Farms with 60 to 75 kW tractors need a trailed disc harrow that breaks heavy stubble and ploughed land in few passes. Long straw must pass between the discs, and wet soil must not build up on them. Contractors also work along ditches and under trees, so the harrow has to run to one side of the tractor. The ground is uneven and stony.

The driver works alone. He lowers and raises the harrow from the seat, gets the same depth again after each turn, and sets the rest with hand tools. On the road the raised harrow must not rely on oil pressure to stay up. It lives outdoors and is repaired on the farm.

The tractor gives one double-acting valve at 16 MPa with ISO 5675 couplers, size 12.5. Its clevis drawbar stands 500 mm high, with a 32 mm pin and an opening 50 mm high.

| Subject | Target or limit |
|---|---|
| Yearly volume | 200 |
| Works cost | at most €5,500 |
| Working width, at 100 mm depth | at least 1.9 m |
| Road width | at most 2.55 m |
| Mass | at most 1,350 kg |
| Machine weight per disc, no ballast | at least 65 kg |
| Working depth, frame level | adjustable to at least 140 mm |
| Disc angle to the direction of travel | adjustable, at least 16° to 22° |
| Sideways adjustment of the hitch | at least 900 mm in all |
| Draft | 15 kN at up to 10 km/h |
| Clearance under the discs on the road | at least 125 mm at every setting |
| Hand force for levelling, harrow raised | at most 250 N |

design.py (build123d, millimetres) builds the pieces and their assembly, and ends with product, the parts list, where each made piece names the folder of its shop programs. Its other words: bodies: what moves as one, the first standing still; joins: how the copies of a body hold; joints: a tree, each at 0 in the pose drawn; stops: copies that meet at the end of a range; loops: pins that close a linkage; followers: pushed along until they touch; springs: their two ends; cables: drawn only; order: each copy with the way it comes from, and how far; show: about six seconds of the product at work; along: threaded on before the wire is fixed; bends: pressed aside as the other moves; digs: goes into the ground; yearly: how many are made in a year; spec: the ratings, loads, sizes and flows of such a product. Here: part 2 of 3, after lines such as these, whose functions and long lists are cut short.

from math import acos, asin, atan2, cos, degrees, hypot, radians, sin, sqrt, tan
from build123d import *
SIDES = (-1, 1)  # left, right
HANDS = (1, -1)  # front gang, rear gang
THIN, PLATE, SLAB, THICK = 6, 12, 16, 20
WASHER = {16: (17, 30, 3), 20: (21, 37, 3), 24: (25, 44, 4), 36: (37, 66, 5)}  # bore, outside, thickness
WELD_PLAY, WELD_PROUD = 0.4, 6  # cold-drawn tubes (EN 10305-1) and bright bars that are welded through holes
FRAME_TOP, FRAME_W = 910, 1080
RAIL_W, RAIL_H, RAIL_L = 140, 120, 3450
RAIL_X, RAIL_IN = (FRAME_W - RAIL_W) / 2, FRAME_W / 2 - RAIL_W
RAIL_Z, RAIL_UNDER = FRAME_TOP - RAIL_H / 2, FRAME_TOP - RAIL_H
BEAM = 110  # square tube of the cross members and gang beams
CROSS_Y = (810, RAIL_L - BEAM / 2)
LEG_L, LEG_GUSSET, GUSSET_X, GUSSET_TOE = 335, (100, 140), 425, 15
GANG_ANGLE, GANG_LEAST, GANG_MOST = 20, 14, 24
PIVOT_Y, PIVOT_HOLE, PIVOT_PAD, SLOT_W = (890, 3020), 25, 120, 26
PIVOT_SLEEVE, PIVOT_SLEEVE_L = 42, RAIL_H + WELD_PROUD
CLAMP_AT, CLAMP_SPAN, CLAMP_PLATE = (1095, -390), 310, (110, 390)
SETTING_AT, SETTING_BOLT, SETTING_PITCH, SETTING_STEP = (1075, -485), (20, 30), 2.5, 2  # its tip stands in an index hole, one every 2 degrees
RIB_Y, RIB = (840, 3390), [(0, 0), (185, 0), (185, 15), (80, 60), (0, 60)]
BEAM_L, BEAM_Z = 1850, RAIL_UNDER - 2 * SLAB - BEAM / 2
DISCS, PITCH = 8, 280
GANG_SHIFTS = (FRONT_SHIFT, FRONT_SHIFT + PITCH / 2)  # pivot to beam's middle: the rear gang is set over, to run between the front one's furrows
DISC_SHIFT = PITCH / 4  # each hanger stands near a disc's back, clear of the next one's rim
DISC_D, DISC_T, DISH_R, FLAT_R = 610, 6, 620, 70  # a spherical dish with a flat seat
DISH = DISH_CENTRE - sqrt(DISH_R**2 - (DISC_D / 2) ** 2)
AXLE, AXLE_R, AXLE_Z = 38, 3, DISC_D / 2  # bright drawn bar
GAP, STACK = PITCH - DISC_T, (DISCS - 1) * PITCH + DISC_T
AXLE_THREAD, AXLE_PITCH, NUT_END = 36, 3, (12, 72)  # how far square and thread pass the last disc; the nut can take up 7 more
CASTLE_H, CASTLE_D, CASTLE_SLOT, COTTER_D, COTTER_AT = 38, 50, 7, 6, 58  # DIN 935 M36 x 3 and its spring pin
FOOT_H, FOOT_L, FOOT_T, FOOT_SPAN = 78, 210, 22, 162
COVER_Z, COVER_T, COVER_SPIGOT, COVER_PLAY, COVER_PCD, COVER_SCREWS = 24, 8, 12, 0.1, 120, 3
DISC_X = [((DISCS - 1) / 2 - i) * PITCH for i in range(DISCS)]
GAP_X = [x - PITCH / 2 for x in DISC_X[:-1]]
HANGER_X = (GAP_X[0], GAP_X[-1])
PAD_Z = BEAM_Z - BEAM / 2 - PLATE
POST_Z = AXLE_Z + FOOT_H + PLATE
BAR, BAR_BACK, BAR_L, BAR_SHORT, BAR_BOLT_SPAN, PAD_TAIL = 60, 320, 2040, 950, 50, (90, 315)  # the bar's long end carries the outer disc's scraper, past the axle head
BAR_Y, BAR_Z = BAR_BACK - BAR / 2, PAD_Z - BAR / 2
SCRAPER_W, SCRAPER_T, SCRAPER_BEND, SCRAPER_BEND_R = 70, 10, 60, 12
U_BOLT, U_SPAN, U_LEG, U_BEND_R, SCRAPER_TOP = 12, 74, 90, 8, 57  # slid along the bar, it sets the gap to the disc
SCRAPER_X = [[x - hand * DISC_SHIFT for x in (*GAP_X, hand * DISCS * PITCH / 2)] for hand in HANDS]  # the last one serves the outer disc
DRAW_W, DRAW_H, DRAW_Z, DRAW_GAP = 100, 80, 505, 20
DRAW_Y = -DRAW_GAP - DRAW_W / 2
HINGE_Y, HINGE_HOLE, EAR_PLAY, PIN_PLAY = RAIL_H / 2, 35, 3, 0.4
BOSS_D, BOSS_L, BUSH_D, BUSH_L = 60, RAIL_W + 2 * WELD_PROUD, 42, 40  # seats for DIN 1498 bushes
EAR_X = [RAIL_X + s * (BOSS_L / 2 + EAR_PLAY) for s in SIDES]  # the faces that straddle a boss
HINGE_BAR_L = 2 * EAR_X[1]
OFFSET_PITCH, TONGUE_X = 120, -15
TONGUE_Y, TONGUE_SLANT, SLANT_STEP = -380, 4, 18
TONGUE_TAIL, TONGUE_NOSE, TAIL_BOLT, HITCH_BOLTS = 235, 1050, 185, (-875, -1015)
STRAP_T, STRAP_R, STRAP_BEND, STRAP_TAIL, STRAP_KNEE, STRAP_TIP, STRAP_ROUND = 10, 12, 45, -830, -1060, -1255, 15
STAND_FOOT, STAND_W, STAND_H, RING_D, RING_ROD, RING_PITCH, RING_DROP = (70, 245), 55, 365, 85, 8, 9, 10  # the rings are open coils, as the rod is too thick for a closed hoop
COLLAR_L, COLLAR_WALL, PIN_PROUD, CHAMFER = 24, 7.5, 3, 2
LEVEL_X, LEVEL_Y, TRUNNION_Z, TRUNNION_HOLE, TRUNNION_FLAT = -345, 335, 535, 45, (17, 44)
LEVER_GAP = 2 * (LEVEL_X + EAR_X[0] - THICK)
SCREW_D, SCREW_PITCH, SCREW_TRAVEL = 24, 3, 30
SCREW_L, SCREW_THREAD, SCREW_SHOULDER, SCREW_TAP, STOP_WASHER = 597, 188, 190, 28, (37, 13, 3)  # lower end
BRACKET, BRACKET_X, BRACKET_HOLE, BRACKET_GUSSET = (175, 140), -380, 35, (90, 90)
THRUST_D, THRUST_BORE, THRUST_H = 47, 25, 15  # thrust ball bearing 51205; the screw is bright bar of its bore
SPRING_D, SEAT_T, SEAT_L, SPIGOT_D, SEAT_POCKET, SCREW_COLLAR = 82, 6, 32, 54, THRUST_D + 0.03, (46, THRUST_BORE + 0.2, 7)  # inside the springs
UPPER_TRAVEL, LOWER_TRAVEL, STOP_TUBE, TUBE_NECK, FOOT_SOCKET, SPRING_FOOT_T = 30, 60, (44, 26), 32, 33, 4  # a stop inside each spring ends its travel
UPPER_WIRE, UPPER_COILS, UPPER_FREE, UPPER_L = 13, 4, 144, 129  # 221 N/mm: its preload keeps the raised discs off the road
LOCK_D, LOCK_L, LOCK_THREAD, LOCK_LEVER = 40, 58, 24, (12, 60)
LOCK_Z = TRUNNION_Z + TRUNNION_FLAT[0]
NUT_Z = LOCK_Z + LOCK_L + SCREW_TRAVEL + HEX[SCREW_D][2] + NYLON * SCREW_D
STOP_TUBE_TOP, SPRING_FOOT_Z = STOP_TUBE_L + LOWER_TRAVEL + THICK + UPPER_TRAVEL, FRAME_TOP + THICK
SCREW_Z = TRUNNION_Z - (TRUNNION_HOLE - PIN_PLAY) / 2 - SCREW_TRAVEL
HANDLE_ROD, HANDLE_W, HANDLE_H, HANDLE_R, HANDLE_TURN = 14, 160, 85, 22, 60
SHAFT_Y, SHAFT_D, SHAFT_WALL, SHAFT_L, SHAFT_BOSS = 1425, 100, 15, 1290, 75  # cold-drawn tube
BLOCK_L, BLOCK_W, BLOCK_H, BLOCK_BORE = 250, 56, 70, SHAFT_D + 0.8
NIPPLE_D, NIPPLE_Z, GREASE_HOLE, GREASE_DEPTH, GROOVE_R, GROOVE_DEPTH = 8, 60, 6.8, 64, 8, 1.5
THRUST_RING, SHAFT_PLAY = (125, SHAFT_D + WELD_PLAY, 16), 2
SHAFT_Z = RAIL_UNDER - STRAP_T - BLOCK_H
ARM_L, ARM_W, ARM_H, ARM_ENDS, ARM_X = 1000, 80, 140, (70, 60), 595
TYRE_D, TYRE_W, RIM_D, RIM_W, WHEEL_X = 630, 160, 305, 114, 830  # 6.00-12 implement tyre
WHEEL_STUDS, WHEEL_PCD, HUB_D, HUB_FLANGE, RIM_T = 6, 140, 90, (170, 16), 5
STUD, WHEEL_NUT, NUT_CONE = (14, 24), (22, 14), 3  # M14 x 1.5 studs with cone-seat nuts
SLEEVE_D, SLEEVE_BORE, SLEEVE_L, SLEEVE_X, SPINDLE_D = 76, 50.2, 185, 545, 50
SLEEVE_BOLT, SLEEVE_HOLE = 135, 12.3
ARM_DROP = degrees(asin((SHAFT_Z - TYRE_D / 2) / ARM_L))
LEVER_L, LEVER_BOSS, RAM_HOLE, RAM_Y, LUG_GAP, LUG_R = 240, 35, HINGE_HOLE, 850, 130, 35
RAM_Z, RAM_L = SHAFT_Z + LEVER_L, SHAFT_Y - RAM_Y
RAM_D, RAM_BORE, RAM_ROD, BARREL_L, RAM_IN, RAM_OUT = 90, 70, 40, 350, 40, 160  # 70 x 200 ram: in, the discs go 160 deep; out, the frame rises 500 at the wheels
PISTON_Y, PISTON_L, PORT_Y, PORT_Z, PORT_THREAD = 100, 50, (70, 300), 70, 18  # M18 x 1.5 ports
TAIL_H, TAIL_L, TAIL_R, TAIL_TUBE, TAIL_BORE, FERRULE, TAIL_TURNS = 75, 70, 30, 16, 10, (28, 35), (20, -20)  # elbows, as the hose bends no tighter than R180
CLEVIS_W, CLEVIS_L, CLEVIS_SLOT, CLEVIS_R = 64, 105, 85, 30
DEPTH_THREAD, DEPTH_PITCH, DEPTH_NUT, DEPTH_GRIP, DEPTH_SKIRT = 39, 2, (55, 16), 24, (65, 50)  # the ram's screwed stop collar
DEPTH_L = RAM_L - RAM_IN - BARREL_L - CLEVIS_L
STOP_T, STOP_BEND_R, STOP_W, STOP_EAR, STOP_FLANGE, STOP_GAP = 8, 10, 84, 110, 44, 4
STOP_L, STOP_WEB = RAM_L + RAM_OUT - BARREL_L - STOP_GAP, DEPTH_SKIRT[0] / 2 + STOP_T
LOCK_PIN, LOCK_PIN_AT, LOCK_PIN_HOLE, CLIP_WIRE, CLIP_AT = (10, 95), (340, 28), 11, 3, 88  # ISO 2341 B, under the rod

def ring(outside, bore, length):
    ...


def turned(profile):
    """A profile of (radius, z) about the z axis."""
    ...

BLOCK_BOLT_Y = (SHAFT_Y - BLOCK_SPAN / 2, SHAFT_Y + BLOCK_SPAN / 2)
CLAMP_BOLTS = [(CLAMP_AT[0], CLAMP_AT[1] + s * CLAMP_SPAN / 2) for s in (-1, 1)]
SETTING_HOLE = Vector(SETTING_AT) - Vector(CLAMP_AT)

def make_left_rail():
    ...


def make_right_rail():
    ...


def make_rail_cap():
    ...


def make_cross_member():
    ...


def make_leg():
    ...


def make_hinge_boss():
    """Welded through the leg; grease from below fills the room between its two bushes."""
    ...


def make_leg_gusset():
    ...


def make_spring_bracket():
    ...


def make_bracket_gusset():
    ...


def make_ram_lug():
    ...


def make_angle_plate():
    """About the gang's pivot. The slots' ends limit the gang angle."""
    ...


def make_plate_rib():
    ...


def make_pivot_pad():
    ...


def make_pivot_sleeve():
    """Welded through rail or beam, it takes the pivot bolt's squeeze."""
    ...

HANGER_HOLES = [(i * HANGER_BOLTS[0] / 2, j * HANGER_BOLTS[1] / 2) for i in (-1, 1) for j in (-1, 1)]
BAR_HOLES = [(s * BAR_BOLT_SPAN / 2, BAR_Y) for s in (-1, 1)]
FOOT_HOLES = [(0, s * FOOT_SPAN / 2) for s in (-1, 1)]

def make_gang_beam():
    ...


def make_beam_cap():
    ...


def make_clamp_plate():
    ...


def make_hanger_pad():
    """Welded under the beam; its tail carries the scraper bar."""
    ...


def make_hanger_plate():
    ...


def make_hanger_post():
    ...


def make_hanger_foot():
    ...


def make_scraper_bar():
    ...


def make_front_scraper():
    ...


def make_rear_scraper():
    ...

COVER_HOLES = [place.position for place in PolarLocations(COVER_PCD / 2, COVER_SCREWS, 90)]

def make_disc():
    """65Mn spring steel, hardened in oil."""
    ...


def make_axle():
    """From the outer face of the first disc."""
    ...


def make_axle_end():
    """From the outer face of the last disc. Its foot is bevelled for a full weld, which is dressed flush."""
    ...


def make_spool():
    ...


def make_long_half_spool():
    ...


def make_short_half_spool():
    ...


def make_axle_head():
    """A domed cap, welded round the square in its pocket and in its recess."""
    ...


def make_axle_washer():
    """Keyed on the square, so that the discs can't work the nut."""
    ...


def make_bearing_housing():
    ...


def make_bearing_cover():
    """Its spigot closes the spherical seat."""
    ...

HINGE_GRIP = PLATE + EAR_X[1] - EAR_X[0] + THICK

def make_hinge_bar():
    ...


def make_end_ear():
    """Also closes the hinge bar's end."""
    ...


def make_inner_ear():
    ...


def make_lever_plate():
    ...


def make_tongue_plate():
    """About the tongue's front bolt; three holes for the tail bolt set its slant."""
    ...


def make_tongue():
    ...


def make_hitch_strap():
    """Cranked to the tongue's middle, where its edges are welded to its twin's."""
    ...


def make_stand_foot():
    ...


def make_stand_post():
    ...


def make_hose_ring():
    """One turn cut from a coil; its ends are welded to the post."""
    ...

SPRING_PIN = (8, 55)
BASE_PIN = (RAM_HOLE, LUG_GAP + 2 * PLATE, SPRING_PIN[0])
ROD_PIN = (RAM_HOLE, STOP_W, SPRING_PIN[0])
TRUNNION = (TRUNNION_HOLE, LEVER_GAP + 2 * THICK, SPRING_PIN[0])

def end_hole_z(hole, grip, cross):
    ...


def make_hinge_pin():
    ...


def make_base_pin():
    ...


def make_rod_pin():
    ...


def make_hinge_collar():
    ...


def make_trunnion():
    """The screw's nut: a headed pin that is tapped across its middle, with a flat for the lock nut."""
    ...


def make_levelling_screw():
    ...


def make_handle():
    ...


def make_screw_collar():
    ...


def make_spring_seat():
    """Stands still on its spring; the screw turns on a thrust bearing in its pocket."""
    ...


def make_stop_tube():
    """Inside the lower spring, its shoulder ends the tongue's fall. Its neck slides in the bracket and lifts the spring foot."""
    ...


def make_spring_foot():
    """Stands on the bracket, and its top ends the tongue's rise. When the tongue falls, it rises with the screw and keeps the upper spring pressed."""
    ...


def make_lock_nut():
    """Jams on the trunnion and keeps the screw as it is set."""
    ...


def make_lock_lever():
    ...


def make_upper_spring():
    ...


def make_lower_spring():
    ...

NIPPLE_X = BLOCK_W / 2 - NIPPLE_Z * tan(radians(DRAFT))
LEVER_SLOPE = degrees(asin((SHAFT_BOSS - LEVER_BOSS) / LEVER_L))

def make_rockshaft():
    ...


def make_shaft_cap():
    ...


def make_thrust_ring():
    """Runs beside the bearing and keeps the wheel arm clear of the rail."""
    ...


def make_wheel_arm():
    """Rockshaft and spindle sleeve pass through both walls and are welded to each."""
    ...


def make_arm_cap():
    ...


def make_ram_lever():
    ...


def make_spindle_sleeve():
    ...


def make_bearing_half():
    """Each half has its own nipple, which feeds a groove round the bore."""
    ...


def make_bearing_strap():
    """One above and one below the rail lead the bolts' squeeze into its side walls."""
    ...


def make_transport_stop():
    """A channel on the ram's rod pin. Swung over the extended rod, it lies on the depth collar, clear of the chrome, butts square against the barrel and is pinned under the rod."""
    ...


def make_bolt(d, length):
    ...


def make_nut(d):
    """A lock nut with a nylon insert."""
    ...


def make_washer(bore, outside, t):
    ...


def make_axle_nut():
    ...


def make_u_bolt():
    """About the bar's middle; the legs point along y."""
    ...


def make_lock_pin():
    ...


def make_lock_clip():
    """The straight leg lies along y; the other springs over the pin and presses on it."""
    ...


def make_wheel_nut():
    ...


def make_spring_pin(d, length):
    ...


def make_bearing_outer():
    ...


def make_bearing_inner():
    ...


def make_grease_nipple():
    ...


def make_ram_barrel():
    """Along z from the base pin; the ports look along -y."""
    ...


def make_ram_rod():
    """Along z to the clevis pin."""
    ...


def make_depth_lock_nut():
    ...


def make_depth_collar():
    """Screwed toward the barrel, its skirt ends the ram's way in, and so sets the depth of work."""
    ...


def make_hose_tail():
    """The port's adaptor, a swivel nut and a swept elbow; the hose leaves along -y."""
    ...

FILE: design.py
def make_hose_coupler():
    """ISO 5675 male tip, size 12.5, on its ferrule."""
    return turned([(0, 0), (15, 0), (15, 35), (11, 35), (11, 39), (15, 39), (15, 55), (10.25, 55), (10.25, 62), (9, 64), (10.25, 66), (10.25, 76), (8, 80), (0, 80)])

def make_spindle():
    """Along z, from the hub's wheel face."""
    r, start = SPINDLE_D / 2, SLEEVE_X - WHEEL_X
    collar = start + SLEEVE_L
    body = turned([(0, start), (r, start), (r, collar), (33, collar), (33, -85), (20, -85), (20, 20), (27, 20), (27, 40), (0, 40)])
    with BuildPart() as spindle:
        add(body)
        with Locations(Plane.XZ), Locations((0, start + SLEEVE_BOLT)):
            Hole(SLEEVE_HOLE / 2)
    return spindle.part


def make_hub():
    r, flange, t = HUB_D / 2, HUB_FLANGE[0] / 2, HUB_FLANGE[1]
    body = turned([(20.05, -84.95), (r, -84.95), (r, -t), (flange, -t), (flange, 0), (r, 0), (r, 30), (33, 55), (0, 60), (0, 42), (28, 42), (28, 19.95), (20.05, 19.95)])
    with BuildPart() as hub:
        add(body)
        with PolarLocations(WHEEL_PCD / 2, WHEEL_STUDS):
            Cylinder(STUD[0] / 2, STUD[1], align=(Align.CENTER, Align.CENTER, Align.MIN))
    return hub.part


def make_rim():
    r, w, t = RIM_D / 2, RIM_W / 2, RIM_T
    body = turned([(HUB_D / 2 + 0.25, 0), (r - t, 0), (r - t, -w - t), (r + 17, -w - t), (r + 17, -w), (r, -w), (r, w), (r + 17, w), (r + 17, w + t), (r - t, w + t), (r - t, t), (HUB_D / 2 + 0.25, t)])
    with BuildPart() as rim:
        add(body)
        with Locations((0, 0, t)), PolarLocations(WHEEL_PCD / 2, WHEEL_STUDS):
            CounterSinkHole(WHEEL_NUT[0] / 2 - NUT_CONE, WHEEL_NUT[0] / 2, counter_sink_angle=90)
    return rim.part


def make_tyre():
    seat, tread, bead, w = RIM_D / 2, TYRE_D / 2, RIM_W / 2, TYRE_W / 2
    side = [(seat, bead), (seat + 20, bead), (seat + 70, w), (tread, w - 8)]
    with BuildPart() as tyre:
        with BuildSketch(Plane.XZ) as section:
            Polygon(*[(r, -z) for r, z in side], *reversed(side), align=None)
            fillet([v for v in section.vertices() if v.X > seat + 30], 35)
            with Locations((tread, 0)), GridLocations(0, 24, 1, 4):
                Rectangle(16, 6, mode=Mode.SUBTRACT)
        revolve(axis=Axis.Z)
    return tyre.part


# Places
SIDE, FRONT, FLIP = Plane.YZ.location, Plane.XZ.location, Rot(180, 0, 0)  # plates that face +x and -y
PIVOTS = [Pos(-RAIL_X, y) for y in PIVOT_Y]
GANGS = [pivot * Rot(0, 0, -hand * GANG_ANGLE) * Pos(shift, 0) for pivot, hand, shift in zip(PIVOTS, HANDS, GANG_SHIFTS)]
# Gangs hung backs first don't cut: here the hollow faces lead, toward each beam's forward end
AXLES = [gang * Pos(-hand * DISC_SHIFT, 0, AXLE_Z) * Rot(0, -hand * 90, 0) for gang, hand in zip(GANGS, HANDS)]
HANGERS = [gang * Pos(x, 0) for gang in GANGS for x in HANGER_X]
BEARINGS = [gang * Pos(x, 0, AXLE_Z) * Rot(0, 0, 90 - hand * 90) * SIDE for gang, hand in zip(GANGS, HANDS) for x in HANGER_X]
AXLE_HEADS = [axle * Pos(0, 0, -STACK / 2) for axle in AXLES]
AXLE_ENDS = [axle * Pos(0, 0, STACK / 2) for axle in AXLES]
U_BOLTS = [gang * Pos(x, BAR_Y, BAR_Z) for gang, row in zip(GANGS, SCRAPER_X) for x in row]
BOSSES = [Pos(s * RAIL_X - BOSS_L / 2, HINGE_Y, DRAW_Z) * SIDE for s in SIDES]
TONGUE = Pos(TONGUE_X, TONGUE_Y, DRAW_Z) * Rot(0, 0, TONGUE_SLANT)
STAND = TONGUE * Pos(0, TAIL_BOLT / 2, DRAW_H / 2 + PLATE)
RINGS = [STAND * Pos(s * (STAND_W + RING_D) / 2, 0, THIN + STAND_H - RING_DROP) * FRONT * Rot(0, 0, 90 + s * 90) for s in SIDES]
HINGE_PINS = [Pos(s * (HINGE_BAR_L / 2 + PLATE), HINGE_Y, DRAW_Z) * Rot(0, -s * 90, 0) * Rot(0, 0, 90) for s in SIDES]
TRUNNION_AT = Pos(LEVEL_X + TRUNNION[1] / 2, LEVEL_Y, TRUNNION_Z) * Rot(0, 0, 180) * SIDE
LEVEL = Pos(LEVEL_X, LEVEL_Y)
LOCK_NUT = LEVEL * Pos(0, 0, LOCK_Z) * Rot(0, 0, 225)
SEAT_Z = SPRING_FOOT_Z + SPRING_FOOT_T + UPPER_L
SEATS = [LEVEL * Pos(0, 0, SEAT_Z + SEAT_T) * FLIP, LEVEL * Pos(0, 0, NUT_Z - SEAT_T)]  # upper, lower
BLOCKS = [Pos(s * RAIL_X, SHAFT_Y, SHAFT_Z) * Rot(0, 0, 90 + s * 90) * Rot(turn, 0, 0) for turn in (0, 180) for s in SIDES]
NIPPLES = [block * Pos(NIPPLE_X, 0, NIPPLE_Z) * Rot(0, 90, 0) * Pos(0, 0, 0.2) for block in BLOCKS] + [boss * Pos(0, -BOSS_D / 2, BOSS_L / 2) * FRONT for boss in BOSSES]
ARM = Pos(0, SHAFT_Y, SHAFT_Z) * Rot(-ARM_DROP, 0, 0)
ARMS = [ARM * Pos(s * ARM_X, -ARM_ENDS[0]) * SIDE for s in SIDES]
WHEELS = [ARM * Pos(s * WHEEL_X, ARM_L, 0) * Rot(0, s * 90, 0) for s in SIDES]
SLEEVES = [wheel * Pos(0, 0, SLEEVE_X - WHEEL_X) for wheel in WHEELS]
RAM = Pos(0, RAM_Y, RAM_Z) * Rot(-90, 0, 0)
RAM_PINS = [Pos(-BASE_PIN[1] / 2, RAM_Y, RAM_Z) * SIDE, Pos(-ROD_PIN[1] / 2, SHAFT_Y, RAM_Z) * SIDE * Rot(0, 0, 90)]
COLLARS = [*[pin * Pos(0, 0, HINGE_GRIP) for pin in HINGE_PINS], RAM_PINS[0] * Pos(0, 0, BASE_PIN[1])]
DEPTH_STOP = RAM * Pos(0, 0, RAM_L - CLEVIS_L) * FLIP
STOWED = LEVER_SLOPE + degrees(asin(LEVER_BOSS / hypot(STOP_EAR, STOP_WEB)) + atan2(STOP_WEB, STOP_EAR)) - 90  # the stop's web lies on the lever
STOP = Pos(0, SHAFT_Y, RAM_Z) * Rot(STOWED, 0, 90)
STOP_PIN = STOP * Pos(LOCK_PIN_AT[0], -STOP_W / 2, LOCK_PIN_AT[1]) * Rot(-90, 0, 0)
PORTS = [Pos(0, RAM_Y + y, RAM_Z + PORT_Z) * Rot(0, 0, turn) for y, turn in zip(PORT_Y, TAIL_TURNS)]
COUPLERS = [Pos(-1040, -1700, 15) * Rot(0, 0, 240) * SIDE, Pos(-590, -712, 15) * Rot(0, 0, 42) * SIDE]  # both hoses are about 3.8 m long
DRAW_UNDER = -DRAW_H / 2

# Bolted joints: thread, length, grip, and the places of the heads
BOLTS = {
    "Hitch": (16, 130, DRAW_H + 2 * STRAP_T, [TONGUE * Pos(0, y, DRAW_UNDER - STRAP_T) * FLIP for y in HITCH_BOLTS]),
    "Tongue": (20, 140, DRAW_H + 2 * PLATE + THIN, [TONGUE * Pos(0, y, DRAW_UNDER - PLATE) * FLIP for y in (0, TAIL_BOLT)]),
    "Offset": (20, 140, DRAW_H + 2 * PLATE, [Pos(TONGUE_X + s * OFFSET_PITCH, DRAW_Y, DRAW_Z + DRAW_UNDER - PLATE) * FLIP for s in SIDES]),
    "Clamp": (24, 70, 2 * SLAB, [pivot * Pos(x, hand * y, RAIL_UNDER - 2 * SLAB) * FLIP for pivot, hand in zip(PIVOTS, HANDS) for x, y in CLAMP_BOLTS]),
    "Bearing": (20, 320, 2 * BLOCK_H + RAIL_H + 2 * STRAP_T, [Pos(s * RAIL_X, y, SHAFT_Z - BLOCK_H) * FLIP for s in SIDES for y in BLOCK_BOLT_Y]),
    "Pivot": (24, 320, 2 * (PIVOT_SLEEVE_L + SLAB), [pivot * Pos(0, 0, RAIL_UNDER + PIVOT_SLEEVE_L) for pivot in PIVOTS]),
    "Hanger": (16, 50, 2 * PLATE, [hanger * Pos(x, y, PAD_Z + PLATE) for hanger in HANGERS for x, y in HANGER_HOLES]),
    "Bar": (12, 90, PLATE + BAR, [hanger * Pos(x, y, PAD_Z + PLATE) for hanger in HANGERS for x, y in BAR_HOLES]),
    "Spindle": (12, 100, SLEEVE_D, [place * Pos(0, SLEEVE_D / 2, SLEEVE_BOLT) * Rot(-90, 0, 0) for place in SLEEVES]),
    "Housing": (16, 35, 0, [hanger * Pos(x, y, POST_Z) for hanger in HANGERS for x, y in FOOT_HOLES]),
    "Setting": (*SETTING_BOLT, 0, [pivot * Pos(SETTING_AT[0], hand * SETTING_AT[1], RAIL_UNDER - 2 * SLAB) * FLIP for pivot, hand in zip(PIVOTS, HANDS)]),
    "Cover": (8, 20, 0, [bearing * Pos(hole) * Pos(0, 0, COVER_Z + COVER_T) for bearing in BEARINGS for hole in COVER_HOLES]),
    "Stop": (12, 25, 0, [LEVEL * Pos(0, 0, SCREW_Z - STOP_WASHER[2]) * FLIP]),
}
WASHERS = {kind: WASHER[BOLTS[kind][0]] for kind in ("Hitch", "Tongue", "Offset", "Bearing", "Clamp", "Pivot")}
THREAD_LOCKED = ("Housing", "Cover", "Stop")


def at(piece, places):
    return [place * piece for place in places]


def bolts(kind):
    d, length, _, heads = BOLTS[kind]
    return at(make_bolt(d, length), heads)


def washers(kind):
    _, _, grip, heads = BOLTS[kind]
    return at(make_washer(*WASHERS[kind]), [head * FLIP * Pos(0, 0, grip) for head in heads])


def nuts(kind):
    d, _, grip, heads = BOLTS[kind]
    under = WASHERS[kind][2] if kind in WASHERS else 0
    return at(make_nut(d), [head * FLIP * Pos(0, 0, grip + under) for head in heads])


CROSS_PINS = [*[collar * Pos(0, 0, COLLAR_L / 2) for collar in COLLARS], TRUNNION_AT * Pos(0, 0, end_hole_z(*TRUNNION)), RAM_PINS[1] * Pos(0, 0, end_hole_z(*ROD_PIN))]

if __name__ == "__main__":
    assembly = Compound(children=[
        Pos(-RAIL_X, 0, RAIL_Z) * Rot(0, 0, 90) * make_left_rail(),  # Left rail-1
        Pos(RAIL_X, 0, RAIL_Z) * Rot(0, 0, 90) * make_right_rail(),  # Right rail-1
        *at(make_rail_cap(), [Pos(s * RAIL_X, y, RAIL_Z) * FRONT for s in SIDES for y in (0, RAIL_L + THIN)]),  # Rail cap
        *at(make_cross_member(), [Pos(-RAIL_IN, y, FRAME_TOP - BEAM / 2) for y in CROSS_Y]),  # Cross member
        *at(make_leg(), [Pos(s * RAIL_X, HINGE_Y, RAIL_UNDER) * Rot(0, 90, 0) for s in SIDES]),  # Leg
        *at(make_hinge_boss(), BOSSES),  # Hinge boss
        *at(ring(BUSH_D, HINGE_HOLE, BUSH_L), [boss * Pos(0, 0, z) for boss in BOSSES for z in (0, BOSS_L - BUSH_L)]),  # Hinge bush
        *at(make_leg_gusset(), [Pos(s * GUSSET_X + PLATE / 2, RAIL_H, RAIL_UNDER) * SIDE * FLIP for s in SIDES]),  # Leg gusset
        Pos(BRACKET_X, LEVEL_Y, FRAME_TOP) * make_spring_bracket(),  # Spring bracket-1
        Pos(-RAIL_IN, LEVEL_Y + BRACKET[1] / 2 - PLATE - WELD_PROUD, FRAME_TOP) * FRONT * FLIP * make_bracket_gusset(),  # Bracket gusset-1
        *at(make_ram_lug(), [Pos(s * (LUG_GAP + PLATE) / 2 - PLATE / 2, CROSS_Y[0], FRAME_TOP) * SIDE for s in SIDES]),  # Ram lug
        *at(make_angle_plate(), [PIVOTS[0] * Pos(0, 0, RAIL_UNDER - SLAB), PIVOTS[1] * Pos(0, 0, RAIL_UNDER) * FLIP]),  # Angle plate
        *at(make_plate_rib(), [Pos(FRAME_W / 2, y + PLATE / 2, RAIL_UNDER) * FRONT for y in RIB_Y]),  # Plate rib
        *at(make_pivot_pad(), [pivot * Pos(0, 0, RAIL_UNDER - SLAB) for pivot in PIVOTS]),  # Pivot pad
        *at(make_pivot_pad(), [gang * Pos(-shift, 0, BEAM_Z + BEAM / 2) for gang, shift in zip(GANGS, GANG_SHIFTS)]),  # Pivot pad
        *at(make_pivot_sleeve(), [pivot * Pos(0, 0, z) for z in (RAIL_UNDER, BEAM_Z + BEAM / 2 - PIVOT_SLEEVE_L) for pivot in PIVOTS]),  # Pivot sleeve
        *at(make_gang_beam(), [gang * Pos(-BEAM_L / 2, 0, BEAM_Z) for gang in GANGS]),  # Gang beam
        *at(make_beam_cap(), [gang * Pos(s * BEAM_L / 2, 0, BEAM_Z) * Rot(0, s * 90, 0) for gang in GANGS for s in SIDES]),  # Beam cap
        *at(make_clamp_plate(), [PIVOTS[0] * Pos(*CLAMP_AT, RAIL_UNDER - 2 * SLAB), PIVOTS[1] * FLIP * Pos(*CLAMP_AT, SLAB - RAIL_UNDER)]),  # Clamp plate
        *at(make_hanger_pad(), [hanger * Pos(0, 0, PAD_Z) for hanger in HANGERS]),  # Hanger pad
        *at(make_hanger_plate(), [hanger * Pos(0, 0, PAD_Z - PLATE) for hanger in HANGERS]),  # Hanger plate
        *at(make_hanger_post(), [hanger * Pos(0, 0, POST_Z) * Rot(0, -90, 0) for hanger in HANGERS]),  # Hanger post
        *at(make_hanger_foot(), [hanger * Pos(0, 0, POST_Z - PLATE) for hanger in HANGERS]),  # Hanger foot
        *at(make_scraper_bar(), [gang * Pos(-hand * BAR_SHORT, BAR_Y, BAR_Z) * Rot(0, 0, 90 - hand * 90) for gang, hand in zip(GANGS, HANDS)]),  # Scraper bar
        *at(make_front_scraper(), [GANGS[0] * Pos(x, 0, AXLE_Z) for x in SCRAPER_X[0]]),  # Front scraper
        *at(make_rear_scraper(), [GANGS[1] * Pos(x, 0, AXLE_Z) for x in SCRAPER_X[1]]),  # Rear scraper
        *at(make_u_bolt(), U_BOLTS),  # Scraper bolt
        *at(make_nut(U_BOLT), [bolt * Pos(0, BAR / 2 + SCRAPER_T, s * U_SPAN / 2) * Rot(-90, 0, 0) for bolt in U_BOLTS for s in (-1, 1)]),  # Scraper nut
        *at(make_bearing_housing(), BEARINGS),  # Bearing housing
        *at(make_bearing_outer(), BEARINGS),  # Bearing outer ring
        *at(make_bearing_inner(), BEARINGS),  # Bearing inner ring
        *at(make_bearing_cover(), [bearing * Pos(0, 0, COVER_Z) for bearing in BEARINGS]),  # Bearing cover
        *at(make_axle(), AXLE_HEADS),  # Axle
        *at(make_axle_end(), AXLE_ENDS),  # Axle end
        *at(make_axle_head(), [head * FLIP for head in AXLE_HEADS]),  # Axle head
        *at(make_disc(), [axle * Pos(0, 0, x - DISC_T / 2) * Rot(0, 0, 90 * (i % 2)) for axle in AXLES for i, x in enumerate(DISC_X)]),  # Disc
        *at(make_spool(), [axle * Pos(0, 0, x - GAP / 2) * Rot(0, 0, 45) for axle in AXLES for x in GAP_X[1:-1]]),  # Spool
        *at(make_long_half_spool(), [axle * Pos(0, 0, x + GAP / 2) * Rot(180, 0, 45) for axle in AXLES for x in HANGER_X]),  # Long half spool
        *at(make_short_half_spool(), [axle * Pos(0, 0, x - GAP / 2) * Rot(0, 0, 45) for axle in AXLES for x in HANGER_X]),  # Short half spool
        *at(make_axle_washer(), AXLE_ENDS),  # Axle washer
        *at(make_washer(*WASHER[AXLE_THREAD]), [end * Pos(0, 0, THICK) for end in AXLE_ENDS]),  # Axle nut washer
        *at(make_axle_nut(), [end * Pos(0, 0, THICK + WASHER[AXLE_THREAD][2]) for end in AXLE_ENDS]),  # Axle nut
        *at(make_spring_pin(COTTER_D, CASTLE_D), [end * Pos(0, 0, COTTER_AT) * FRONT for end in AXLE_ENDS]),  # Axle spring pin
        Pos(-HINGE_BAR_L / 2, DRAW_Y, DRAW_Z) * make_hinge_bar(),  # Hinge bar-1
        *at(make_end_ear(), [Pos(s * (HINGE_BAR_L + PLATE) / 2 - PLATE / 2, HINGE_Y, DRAW_Z) * SIDE for s in SIDES]),  # End ear
        Pos(EAR_X[0] - THICK, HINGE_Y, DRAW_Z) * SIDE * make_inner_ear(),  # Inner ear-1
        *at(make_lever_plate(), [Pos(LEVEL_X + s * (LEVER_GAP + THICK) / 2 - THICK / 2, HINGE_Y, DRAW_Z) * SIDE for s in SIDES]),  # Lever plate
        *at(make_hinge_pin(), HINGE_PINS),  # Hinge pin
        *at(make_tongue_plate(), [Pos(TONGUE_X, TONGUE_Y, DRAW_Z + s * (DRAW_H + PLATE) / 2 - PLATE / 2) for s in SIDES]),  # Tongue plate
        TONGUE * Pos(0, -TONGUE_NOSE) * Rot(0, 0, 90) * make_tongue(),  # Tongue-1
        *at(make_hitch_strap(), [TONGUE, TONGUE * Rot(0, 180, 0)]),  # Hitch strap
        STAND * make_stand_foot(),  # Stand foot-1
        STAND * Pos(0, PLATE / 2, THIN + STAND_H / 2) * FRONT * make_stand_post(),  # Stand post-1
        *at(make_hose_ring(), RINGS),  # Hose ring
        TRUNNION_AT * make_trunnion(),  # Trunnion-1
        LEVEL * Pos(0, 0, SCREW_Z) * make_levelling_screw(),  # Levelling screw-1
        LEVEL * Pos(0, 0, SCREW_Z + SCREW_L + HANDLE_ROD / 2) * Rot(0, 0, HANDLE_TURN) * make_handle(),  # Handle-1
        SEATS[0] * Pos(0, 0, SEAT_T) * FLIP * make_screw_collar(),  # Screw collar-1
        *at(ring(THRUST_D - 0.2, THRUST_BORE, THRUST_H / 2), [seat * Pos(0, 0, SEAT_T) for seat in SEATS]),  # Thrust bearing shaft ring
        *at(ring(THRUST_D, THRUST_BORE + 2, THRUST_H / 2), [seat * Pos(0, 0, SEAT_T + THRUST_H / 2) for seat in SEATS]),  # Thrust bearing housing ring
        *at(make_spring_seat(), SEATS),  # Spring seat
        LEVEL * Pos(0, 0, NUT_Z) * FLIP * make_nut(SCREW_D),  # Spring nut-1
        SEATS[1] * Pos(0, 0, SEAT_L) * make_stop_tube(),  # Stop tube-1
        LOCK_NUT * make_lock_nut(),  # Lock nut-1
        LOCK_NUT * Pos(LOCK_D / 2, 0, LOCK_L - LOCK_LEVER[0]) * SIDE * make_lock_lever(),  # Lock lever-1
        LEVEL * Pos(0, 0, SPRING_FOOT_Z) * make_spring_foot(),  # Spring foot-1
        LEVEL * Pos(0, 0, SEAT_Z - UPPER_L) * make_upper_spring(),  # Upper spring-1
        LEVEL * Pos(0, 0, FRAME_TOP) * FLIP * make_lower_spring(),  # Lower spring-1
        ARM * Pos(-SHAFT_L / 2, 0) * SIDE * make_rockshaft(),  # Rockshaft-1
        *at(make_shaft_cap(), [ARM * Pos(s * SHAFT_L / 2, 0) * Rot(0, s * 90, 0) for s in SIDES]),  # Shaft cap
        *at(make_thrust_ring(), [ARM * Pos(s * (RAIL_X + BLOCK_W / 2 + SHAFT_PLAY), 0) * Rot(0, s * 90, 0) for s in SIDES]),  # Thrust ring
        *at(make_wheel_arm(), ARMS),  # Wheel arm
        *at(make_arm_cap(), [arm * Pos(x, 0) * SIDE for arm in ARMS for x in (-THIN, ARM_L + sum(ARM_ENDS))]),  # Arm cap
        Pos(-THICK / 2, SHAFT_Y, SHAFT_Z) * SIDE * make_ram_lever(),  # Ram lever-1
        *at(make_spindle_sleeve(), SLEEVES),  # Spindle sleeve
        *at(make_bearing_half(), BLOCKS),  # Bearing half

        *at(make_bearing_strap(), [Pos(s * RAIL_X, SHAFT_Y, z) for z in (RAIL_UNDER - STRAP_T, FRAME_TOP) for s in SIDES]),  # Bearing strap
        *at(make_grease_nipple(), NIPPLES),  # Grease nipple
        *at(make_spindle(), WHEELS),  # Spindle
        *at(make_hub(), WHEELS),  # Hub
        *at(make_rim(), WHEELS),  # Rim
        *at(make_tyre(), WHEELS),  # Tyre
        *at(make_wheel_nut(), [wheel * Pos(0, 0, RIM_T) * stud for wheel in WHEELS for stud in PolarLocations(WHEEL_PCD / 2, WHEEL_STUDS)]),  # Wheel nut
        RAM * make_ram_barrel(),  # Ram barrel-1
        RAM * Pos(0, 0, RAM_L) * make_ram_rod(),  # Ram rod-1
        DEPTH_STOP * make_depth_lock_nut(),  # Depth lock nut-1
        DEPTH_STOP * Pos(0, 0, DEPTH_NUT[1]) * make_depth_collar(),  # Depth collar-1
        RAM_PINS[0] * make_base_pin(),  # Base pin-1
        RAM_PINS[1] * make_rod_pin(),  # Rod pin-1
        STOP * make_transport_stop(),  # Transport stop-1
        STOP_PIN * make_lock_pin(),  # Lock pin-1
        STOP_PIN * Pos(0, 0, CLIP_AT) * make_lock_clip(),  # Lock clip-1
        *at(make_hose_tail(), PORTS),  # Hose tail
        *at(make_hose_coupler(), COUPLERS),  # Hose coupler
        *at(make_hinge_collar(), COLLARS),  # Hinge collar
        *at(make_spring_pin(*SPRING_PIN), [pin * FRONT for pin in CROSS_PINS]),  # Large spring pin
        LEVEL * Pos(0, 0, SCREW_Z) * FLIP * ring(*STOP_WASHER),  # Stop washer-1
        *bolts("Hitch"),  # Hitch bolt
        *washers("Hitch"),  # Hitch washer
        *nuts("Hitch"),  # Hitch nut
        *bolts("Tongue"),  # Tongue bolt
        *washers("Tongue"),  # Tongue washer
        *nuts("Tongue"),  # Tongue nut
        *bolts("Offset"),  # Offset bolt
        *washers("Offset"),  # Offset washer
        *nuts("Offset"),  # Offset nut
        *bolts("Clamp"),  # Clamp bolt
        *washers("Clamp"),  # Clamp washer
        *nuts("Clamp"),  # Clamp nut
        *bolts("Bearing"),  # Bearing bolt
        *washers("Bearing"),  # Bearing washer
        *nuts("Bearing"),  # Bearing nut
        *bolts("Pivot"),  # Pivot bolt
        *washers("Pivot"),  # Pivot washer
        *nuts("Pivot"),  # Pivot nut
        *bolts("Hanger"),  # Hanger bolt
        *nuts("Hanger"),  # Hanger nut
        *bolts("Bar"),  # Bar bolt
        *nuts("Bar"),  # Bar nut
        *bolts("Spindle"),  # Spindle bolt
        *nuts("Spindle"),  # Spindle nut
        *bolts("Housing"),  # Housing bolt, thread lock
        *bolts("Setting"),  # Setting bolt
        *bolts("Cover"),  # Cover bolt, thread lock
        *bolts("Stop"),  # Stop bolt, thread lock
    ])

RED, BLACK, ZINC = "#a8242c paint", "black paint", "zinc steel"
S235, S355, C45 = "mild steel S235", "structural steel S355", "steel C45"
MADE = [
    (S355, RED, "Left rail, Right rail, Cross member, Leg, Gang beam, Hanger post, Hinge bar, Tongue, Rockshaft, Thrust ring, Spindle sleeve, Hinge collar, Hinge boss, Pivot sleeve, Scraper bar, Wheel arm, Ram lever, Hitch strap, Tongue plate"),
    (S355, RED, "Leg gusset, Spring bracket, Bracket gusset, Ram lug, Angle plate, Plate rib, Pivot pad, Clamp plate, Hanger pad, Hanger plate, Hanger foot"),
    (S355, RED, "End ear, Inner ear, Lever plate, Stand post, Hose ring, Transport stop, Bearing cover, Front scraper, Rear scraper, Lock nut, Lock lever"),
    (S235, RED, "Rail cap, Beam cap, Shaft cap, Arm cap, Stand foot, Bearing strap"),
    ("ductile iron", RED, "Bearing housing, Bearing half"),
    ("cast iron", BLACK, "Spool, Long half spool, Short half spool"),
    (C45, BLACK, "Axle, Axle end"),
    (S355, BLACK, "Axle head, Axle washer"),
    (C45, ZINC, "Hinge pin, Base pin, Trunnion"),
    ("alloy steel 42CrMo4", ZINC, "Rod pin"),
    (S355, ZINC, "Levelling screw, Handle, Screw collar, Spring seat, Spring foot, Stop tube"),
    ("spring steel", BLACK, "Disc, Upper spring, Lower spring"),
]
pieces = {name: {"folder": name.lower().replace(" ", "_"), "material": material, "finish": finish} for material, finish, names in MADE for name in names.split(", ")}
BEARING = {"bought": "sealed disc harrow ball bearing W211PPB3, 1 1/2 inch square bore, spherical outside 100 x 33.3", "finish": "steel", "material": "bearing steel 100Cr6"}
STUB_AXLE = {"bought": "stub axle 50 with greased hub on six M14 studs, 900 kg", "finish": BLACK, "material": "steel"}
WHEEL = {"bought": "implement wheel with tyre 6.00-12, 8 ply, six holes on 140"}
CYLINDER = {"bought": "double-acting hydraulic cylinder 70 x 200 with screwed depth-stop collar, 16 MPa", "material": "steel"}
THRUST = {"bought": "thrust ball bearing 51205, 25 x 47 x 15, packed with grease", "finish": "steel", "material": "bearing steel 100Cr6"}


def thread(male, d, pitch, start, end):
    return {"male": male, "d": d, "pitch": pitch, "from": list(start), "to": list(end)}


pieces |= {
    "Bearing outer ring": BEARING,
    "Bearing inner ring": BEARING,
    "Thrust bearing shaft ring": THRUST,
    "Thrust bearing housing ring": THRUST,
    "Spring nut": {"bought": f"ISO10511 M{SCREW_D}", "finish": ZINC},
    "Hinge bush": {"bought": "slit tension bush DIN 1498, 35 x 42 x 40, hardened", "finish": "blackened steel", "material": "spring steel"},
    "Axle nut": {"bought": "castle nut DIN 935 M36 x 3", "finish": ZINC, "material": "steel", "threads": [thread(False, AXLE_THREAD, AXLE_PITCH, (0, 0, 0), (0, 0, CASTLE_H))]},
    "Axle nut washer": {"bought": "washer ISO 7089, 37 x 66 x 5", "finish": ZINC, "material": "steel"},
    "Axle spring pin": {"bought": "slotted spring pin ISO 8752, 6 x 50", "finish": ZINC, "material": "spring steel"},
    "Scraper bolt": {"bought": "square U-bolt M12, 62 x 90 inside", "finish": ZINC, "material": "steel",
                     "threads": [thread(True, U_BOLT, 1.75, (0, U_LEG - BAR / 2, s * U_SPAN / 2), (0, BAR / 2, s * U_SPAN / 2)) for s in (-1, 1)]},
    "Scraper nut": {"bought": f"ISO10511 M{U_BOLT}", "finish": ZINC},
    "Lock pin": {"bought": "clevis pin ISO 2341 B, 10 x 95", "finish": ZINC, "material": "steel"},
    "Lock clip": {"bought": "R-clip DIN 11024, 3 mm", "finish": ZINC, "material": "spring steel", "flexible": True},
    "Wheel nut": {"bought": "cone-seat wheel nut M14 x 1.5", "finish": ZINC, "material": "steel", "threads": [thread(False, STUD[0], 1.5, (0, 0, -NUT_CONE), (0, 0, WHEEL_NUT[1]))]},
    "Stop washer": {"bought": "large washer ISO 7093 M12", "finish": ZINC, "material": "steel"},
    "Grease nipple": {"bought": "grease nipple DIN 71412 A, M8", "finish": ZINC, "material": "steel", "threads": [thread(True, NIPPLE_D, 1.25, (0, 0, 0), (0, 0, -5.5))]},
    "Spindle": STUB_AXLE,
    "Hub": STUB_AXLE | {"threads": [thread(True, STUD[0], 1.5, p.position, p.position + (0, 0, STUD[1])) for p in PolarLocations(WHEEL_PCD / 2, WHEEL_STUDS)]},
    "Rim": WHEEL | {"finish": RED, "material": "steel", "grams": 6000},
    "Tyre": WHEEL | {"finish": "black rubber", "material": "rubber NR", "grams": 9000},
    "Ram barrel": CYLINDER | {"finish": BLACK, "grams": 11500, "threads": [thread(False, PORT_THREAD, 1.5, (0, -PORT_Z, y), (0, 16 - PORT_Z, y)) for y in PORT_Y]},
    "Ram rod": CYLINDER | {"finish": "chrome", "threads": [thread(True, DEPTH_THREAD, DEPTH_PITCH, (0, 0, -CLEVIS_L), (0, 0, -CLEVIS_L - DEPTH_L))]},
    "Depth lock nut": CYLINDER | {"finish": ZINC, "threads": [thread(False, DEPTH_THREAD, DEPTH_PITCH, (0, 0, 0), (0, 0, DEPTH_NUT[1]))]},
    "Depth collar": CYLINDER | {"finish": ZINC, "threads": [thread(False, DEPTH_THREAD, DEPTH_PITCH, (0, 0, 0), (0, 0, DEPTH_GRIP))]},
    "Hose tail": {"bought": "crimped 90 degree swivel hose tail with adaptor M18 x 1.5, 1/2 inch two-wire hose, 27 MPa", "finish": ZINC, "material": "steel", "threads": [thread(True, PORT_THREAD, 1.5, (0, 0, 0), (0, 0, -12))]},
    "Hose coupler": {"bought": "hydraulic quick coupler plug ISO 5675, size 12.5", "finish": ZINC, "material": "steel"},
    "Large spring pin": {"bought": "slotted spring pin ISO 8752, 8 x 55", "finish": ZINC, "material": "spring steel"},
}
COARSE = {12: 1.75, 16: 2, 20: 2.5, 24: 3}


def bolt_name(kind):
    return f"{kind} bolt" + ", thread lock" * (kind in THREAD_LOCKED)


for kind, (d, length, grip, _) in BOLTS.items():
    pieces[bolt_name(kind)] = {"bought": f"ISO4017 M{d}x{length}", "finish": ZINC}
    if grip > BAR:  # bolts through tubes have a plain shank
        plain = length - 2 * d - (6 if length <= 125 else 12 if length <= 200 else 25)
        pieces[bolt_name(kind)] |= {"bought": f"hexagon bolt ISO 4014, M{d} x {length}, 8.8", "material": "steel", "threads": [thread(True, d, COARSE[d], (0, 0, -plain), (0, 0, -length))]}
    if grip:
        pieces[f"{kind} nut"] = {"bought": f"ISO10511 M{d}", "finish": ZINC}
    if kind in WASHERS:
        pieces[f"{kind} washer"] = {"bought": f"ISO7089 M{d}", "finish": ZINC, "material": "steel"}
pieces["Bearing housing"]["threads"] = [*[thread(False, 16, 2, (y, FOOT_H, 0), (y, FOOT_H - FOOT_T, 0)) for _, y in FOOT_HOLES], *[thread(False, 8, 1.25, p + (0, 0, COVER_Z), p) for p in COVER_HOLES]]
pieces["Bearing half"]["threads"] = [thread(False, NIPPLE_D, 1.25, (NIPPLE_X, 0, NIPPLE_Z), (BLOCK_W / 2 - PLATE, 0, NIPPLE_Z))]
pieces["Hinge boss"]["threads"] = [thread(False, NIPPLE_D, 1.25, *[(0, -d / 2, BOSS_L / 2) for d in (BOSS_D, BUSH_D)])]
pieces["Clamp plate"]["threads"] = [thread(False, SETTING_BOLT[0], SETTING_PITCH, SETTING_HOLE, SETTING_HOLE + (0, 0, SLAB))]
pieces["Axle end"]["threads"] = [thread(True, AXLE_THREAD, AXLE_PITCH, (0, 0, NUT_END[1]), (0, 0, NUT_END[0] + 2 * AXLE_PITCH))]
pieces["Levelling screw"]["threads"] = [thread(True, SCREW_D, SCREW_PITCH, (0, 0, 0), (0, 0, SCREW_THREAD)), thread(False, 12, 1.75, (0, 0, 0), (0, 0, SCREW_TAP))]
pieces["Trunnion"]["threads"] = [thread(False, SCREW_D, SCREW_PITCH, (0, -TRUNNION_HOLE / 2, TRUNNION[1] / 2), (0, TRUNNION_FLAT[0], TRUNNION[1] / 2))]
pieces["Lock nut"]["threads"] = [thread(False, SCREW_D, SCREW_PITCH, (0, 0, 0), (0, 0, LOCK_THREAD))]

# Order of assembly
X, Y, Z = Vector(1, 0, 0), Vector(0, 1, 0), Vector(0, 0, 1)
joins = []


def n(name, *numbers):
    return [f"{name}-{k}" for k in numbers]


def share(name, count, k):
    """The copies that belong to gang, hanger or wheel k."""
    return n(name, *range(k * count + 1, (k + 1) * count + 1))


def way(place, direction=Z):
    return (place * Pos(direction)).position - place.position


def put(copies, direction=None, travel=150):
    return {"put": [copies] if isinstance(copies, str) else copies} | ({"from": list(direction), "travel": travel} if direction else {})


def weld(copy, onto, direction, travel=150):
    """A MIG fillet weld."""
    joins.extend([copy, other, "weld"] for other in onto.split(", "))
    return put(copy, direction, travel)


def press(copy, into, direction, travel=80):
    joins.append([copy, into, "press"])
    return put(copy, direction, travel)


def group(name, steps, direction, travel):
    return [{"group": name, "steps": steps}, put("@" + name, direction, travel)]


def bolt_up(kind, count, k=0):
    _, length, grip, heads = BOLTS[kind]
    out = way(heads[k * count])
    behind = ["washer"] * (kind in WASHERS) + ["nut"] * (grip > 0)
    return [put(share(bolt_name(kind), count, k), out, length + 5)] + [put(share(f"{kind} {part}", count, k), -out, length - grip + 5) for part in behind]


def copies_in(steps):
    return [copy for step in steps for copy in (copies_in(step["steps"]) if "group" in step else step["put"]) if copy[0] != "@"]


def frame_steps():
    steps = [put("Left rail-1"), *[weld(copy, "Left rail-1", Z) for copy in n("Cross member", 1, 2)], weld("Right rail-1", "Cross member-1, Cross member-2", X)]
    for k, rail in enumerate(("Left rail-1", "Right rail-1")):
        steps += [weld(f"Leg-{k + 1}", rail, -Z), weld(f"Leg gusset-{k + 1}", f"{rail}, Leg-{k + 1}", Y), weld(f"Rail cap-{2 * k + 1}", rail, -Y), weld(f"Rail cap-{2 * k + 2}", rail, Y),
                  weld(f"Hinge boss-{k + 1}", f"Leg-{k + 1}", X * SIDES[k], 200)]
    for k in (1, 2):
        steps += [weld(f"Ram lug-{k}", "Cross member-1", Z), weld(f"Pivot pad-{k}", "Left rail-1", -Z), weld(f"Pivot sleeve-{k}", "Left rail-1", Z),
                  weld(f"Angle plate-{k}", "Right rail-1", -Z), weld(f"Plate rib-{k}", f"Right rail-1, Angle plate-{k}", Z)]
    steps += [weld("Spring bracket-1", "Left rail-1", Z), weld("Bracket gusset-1", "Left rail-1, Spring bracket-1", X), weld("Hinge collar-3", "Ram lug-2", X)]
    return steps + [press(bush, f"Hinge boss-{k + 1}", X * s) for k in (0, 1) for bush, s in zip(share("Hinge bush", 2, k), SIDES)]


def housing_steps(h):
    out = way(BEARINGS[h - 1])
    return [put(f"Bearing housing-{h}"), put([f"Bearing outer ring-{h}", f"Bearing inner ring-{h}"], out, 60), put(f"Bearing cover-{h}", out, 30), *bolt_up("Cover", COVER_SCREWS, h - 1)]


def stack_steps(g):
    """Discs, spools and bearings go on the axle hollow side first, up to its head."""
    end, reach = way(AXLES[g]), STACK + 3 * DISH
    spools = share("Spool", DISCS - 3, g)
    steps = [put(f"Axle-{g + 1}"), weld(f"Axle end-{g + 1}", f"Axle-{g + 1}", end), weld(f"Axle head-{g + 1}", f"Axle-{g + 1}", -end)]
    for i, disc in enumerate(reversed(share("Disc", DISCS, g))):
        travel = reach - i * PITCH
        steps.append(put(disc, end, travel))
        if i in (0, DISCS - 2):
            k = 1 - i // (DISCS - 2)
            h = [2 * g + 1, 2 * g + 2][:: -HANDS[g]][k]
            steps += [put(f"Short half spool-{2 * g + k + 1}", end, travel), *group(f"bearing {h}", housing_steps(h), end, travel), put(f"Long half spool-{2 * g + k + 1}", end, travel)]
        elif spools:
            steps.append(put(spools.pop(), end, travel))
    return steps + [put(f"{part}-{g + 1}", end) for part in ("Axle washer", "Axle nut washer", "Axle nut")] + [press(f"Axle spring pin-{g + 1}", f"Axle end-{g + 1}", way(AXLES[g], -Y))]


def beam_steps(g):
    beam, along = f"Gang beam-{g + 1}", way(GANGS[g], X)
    steps = [put(beam), weld(f"Beam cap-{2 * g + 1}", beam, -along), weld(f"Beam cap-{2 * g + 2}", beam, along), weld(f"Pivot pad-{g + 3}", beam, Z), weld(f"Clamp plate-{g + 1}", beam, Z)]
    steps += [weld(f"Pivot sleeve-{g + 3}", beam, -Z)]
    steps += [weld(pad, beam, -Z) for pad in share("Hanger pad", 2, g)]
    for h in (2 * g + 1, 2 * g + 2):
        steps += group(f"hanger {h}", [put(f"Hanger post-{h}"), weld(f"Hanger plate-{h}", f"Hanger post-{h}", Z), weld(f"Hanger foot-{h}", f"Hanger post-{h}", -Z)], -Z, 50)
    return steps + bolt_up("Hanger", 8, g)


def gang_steps(g):
    back, aside = way(GANGS[g], Y), way(GANGS[g], X) * HANDS[g]
    scrapers = {"put": n(("Front scraper", "Rear scraper")[g], *range(1, DISCS + 1)), "path": [list(aside * DISH), list(back * 400)]}
    u_bolts = {"put": share("Scraper bolt", DISCS, g), "path": [list(-back * (U_LEG + 5)), list(Z * 105), list(back * 500)]}
    housing_bolts = [{"put": share("Housing bolt, thread lock", 4, g)[k::2], "path": [list(Z * 40), list(back * s * 400)]} for k, s in enumerate(SIDES)]
    return [*group(f"beam {g + 1}", beam_steps(g), -Z, 400), *bolt_up("Pivot", 1, g), *bolt_up("Clamp", 2, g), *bolt_up("Setting", 1, g), *group(f"discs {g + 1}", stack_steps(g), -Z, 400), *housing_bolts,
            put(f"Scraper bar-{g + 1}", back), *bolt_up("Bar", 4, g), scrapers, u_bolts, put(share("Scraper nut", 2 * DISCS, g), back, 30)]


GANG_STEPS = [gang_steps(g) for g in (0, 1)]
ROCKSHAFT_STEPS = [put("Rockshaft-1"), weld("Ram lever-1", "Rockshaft-1", X, SHAFT_L)]
for k, s in enumerate(SIDES, 1):
    ROCKSHAFT_STEPS += [weld(f"Thrust ring-{k}", "Rockshaft-1", X * s, 200), weld(f"Wheel arm-{k}", "Rockshaft-1", X * s), weld(f"Spindle sleeve-{k}", f"Wheel arm-{k}", X * s), weld(f"Shaft cap-{k}", "Rockshaft-1", X * s)]
    ROCKSHAFT_STEPS += [weld(cap, f"Wheel arm-{k}", way(ARM, Y) * end) for cap, end in zip(share("Arm cap", 2, k - 1), SIDES)]
for k, s in enumerate(SIDES):
    ROCKSHAFT_STEPS += [put([f"Spindle-{k + 1}", f"Hub-{k + 1}"], X * s, 200), *bolt_up("Spindle", 1, k)]
SCREW_STEPS = [put("Levelling screw-1"), weld("Screw collar-1", "Levelling screw-1", Z), weld("Handle-1", "Levelling screw-1", Z)]
SEAT_STEPS = [put("Spring seat-2"), weld("Stop tube-1", "Spring seat-2", Z)]
THRUST_RINGS = [[f"Thrust bearing {part} ring-{k}" for part in ("shaft", "housing")] for k in (1, 2)]
LOCK_STEPS = [put("Lock nut-1"), weld("Lock lever-1", "Lock nut-1", way(LOCK_NUT, X))]
BAR_STEPS = [put("Hinge bar-1"), weld("End ear-1", "Hinge bar-1", -X), weld("End ear-2", "Hinge bar-1", X), *[weld(copy, "Hinge bar-1", Y) for copy in ("Inner ear-1", "Lever plate-1")],
             weld("Hinge collar-1", "Lever plate-1", X), weld("Hinge collar-2", "Inner ear-1", -X), weld("Lever plate-2", "Hinge bar-1", Y)]
STAND_STEPS = [put("Stand foot-1"), weld("Stand post-1", "Stand foot-1", Z), *[weld(f"Hose ring-{k}", "Stand post-1", X * s) for k, s in enumerate(SIDES, 1)]]
TONGUE_STEPS = [put("Tongue plate-1", -Z), put("Tongue plate-2", Z), *bolt_up("Offset", 2), put("Tongue-1", way(TONGUE, -Y), 400), *group("hose stand", STAND_STEPS, Z, 50), *bolt_up("Tongue", 2),
                *group("hitch eye", [put("Hitch strap-1"), weld("Hitch strap-2", "Hitch strap-1", -Z)], way(TONGUE, -Y), 250), *bolt_up("Hitch", 2)]
order = frame_steps() + GANG_STEPS[0] + GANG_STEPS[1]
order += [put(n("Bearing strap", 1, 2), -Z), put(n("Bearing half", 1, 2), -Z), *group("rockshaft", ROCKSHAFT_STEPS, -Z, 300), put(n("Bearing half", 3, 4), -Z),
          put(n("Bearing strap", 3, 4), Z), *bolt_up("Bearing", 4), *[put(f"Grease nipple-{k}", way(nipple)) for k, nipple in enumerate(NIPPLES, 1)]]
for k, s in enumerate(SIDES):
    order += [put([f"Rim-{k + 1}", f"Tyre-{k + 1}"], X * s, 200), put(share("Wheel nut", WHEEL_STUDS, k), X * s, 30)]

order += [put(["Ram barrel-1", "Ram rod-1", "Depth lock nut-1", "Depth collar-1"], Z), put("Transport stop-1", Y), put(["Base pin-1", "Rod pin-1"], -X, 200),
          press("Large spring pin-3", "Base pin-1", Z), press("Large spring pin-5", "Rod pin-1", Y), put("Lock pin-1", -way(STOP_PIN)), put("Lock clip-1", way(STOP_PIN, Y), 30), put(n("Hose tail", 1, 2), Z, 30),
          *group("levelling screw", [*SCREW_STEPS, put(THRUST_RINGS[0], -Z, SCREW_L), *[put(copy, -Z, SCREW_L) for copy in ("Spring seat-1", "Upper spring-1", "Spring foot-1")]], Z, SCREW_L),
          put("Lower spring-1", -Z, 450), *group("lower seat", SEAT_STEPS, -Z, 450), put(THRUST_RINGS[1], -Z, 250), put("Spring nut-1", -Z, 250), *group("lock nut", LOCK_STEPS, -Z, 150),
          *group("hinge bar", [*BAR_STEPS, put("Trunnion-1", X), press("Large spring pin-4", "Trunnion-1", Z)], -Z, 150), put("Stop washer-1", -Z), *bolt_up("Stop", 1),
          put("Hinge pin-1", -X, 250), put("Hinge pin-2", X, 250), press("Large spring pin-1", "Hinge pin-1", Z), press("Large spring pin-2", "Hinge pin-2", Z),
          *TONGUE_STEPS, put(n("Hose coupler", 1, 2), Z)]  # tails and couplers come crimped on their hoses

# What moves. The tongue's offset and slant are set by moving bolts to other holes, and each bearing swivels a little in its seat: no joints
bodies = {
    "frame": ["Left rail-1"],
    "tongue": copies_in(BAR_STEPS + TONGUE_STEPS) + n("Hinge pin", 1, 2) + n("Large spring pin", 1, 2),
    "trunnion": ["Trunnion-1", "Large spring pin-4"],
    "screw": copies_in(SCREW_STEPS) + n("Thrust bearing shaft ring", 1, 2) + ["Spring nut-1", "Stop washer-1", *copies_in(bolt_up("Stop", 1))],
    "lock nut": copies_in(LOCK_STEPS),
    "upper seat": ["Spring seat-1", *THRUST_RINGS[0][1:]],
    "lower seat": copies_in(SEAT_STEPS) + THRUST_RINGS[1][1:],
    "spring foot": ["Spring foot-1"],
    "rockshaft": [copy for copy in copies_in(ROCKSHAFT_STEPS) if not copy.startswith("Hub")] + ["Rod pin-1", "Large spring pin-5"],
    "barrel": ["Ram barrel-1", *n("Hose tail", 1, 2)],
    "rod": ["Ram rod-1"],
    "depth stop": ["Depth collar-1", "Depth lock nut-1"],
    "transport stop": ["Transport stop-1"],
    "lock pin": ["Lock pin-1"],
    "lock clip": ["Lock clip-1"],
}


def tongue_angle(rise):
    """The tongue's pitch when the screw has risen so far through the bracket."""
    lever, bracket = (hypot(LEVEL_Y - HINGE_Y, z - DRAW_Z) for z in (TRUNNION_Z, FRAME_TOP + THICK / 2))
    rest, moved = (acos((lever**2 + bracket**2 - (FRAME_TOP + THICK / 2 - TRUNNION_Z - r) ** 2) / (2 * lever * bracket)) for r in (0, rise))
    return round(degrees(rest - moved), 2)


TONGUE_UP, TONGUE_DOWN = tongue_angle(0.2 - UPPER_TRAVEL), tongue_angle(LOWER_TRAVEL - 1)  # the screw tilts, so each tube meets with its edge
SCREW_TURN, DEPTH_TURN = 360 * SCREW_TRAVEL / SCREW_PITCH, 360 * RAM_IN / DEPTH_PITCH
SETTING_TURN, SETTING_OUT = (360 * (SETTING_BOLT[1] - left + 1) / SETTING_PITCH for left in (SLAB, 0))  # out of the index hole, and right out
PIN_OUT, CLIP_OUT = LOCK_PIN[1] + 2, 30
RAM_SPAN = hypot(RAM_L, LEVER_L)
RAM_TO_LEVER = acos((LEVER_L**2 + (RAM_L + RAM_OUT) ** 2 - RAM_SPAN**2) / (2 * LEVER_L * (RAM_L + RAM_OUT)))  # with the ram out
STOP_SWING = round(270 - STOWED - degrees(RAM_TO_LEVER), 2)


def hinge(name, on, moves, place, axis, **more):
    return {"name": name, "type": "hinge", "on": on, "moves": moves, "at": list(place.position), "axis": list(axis), **more}
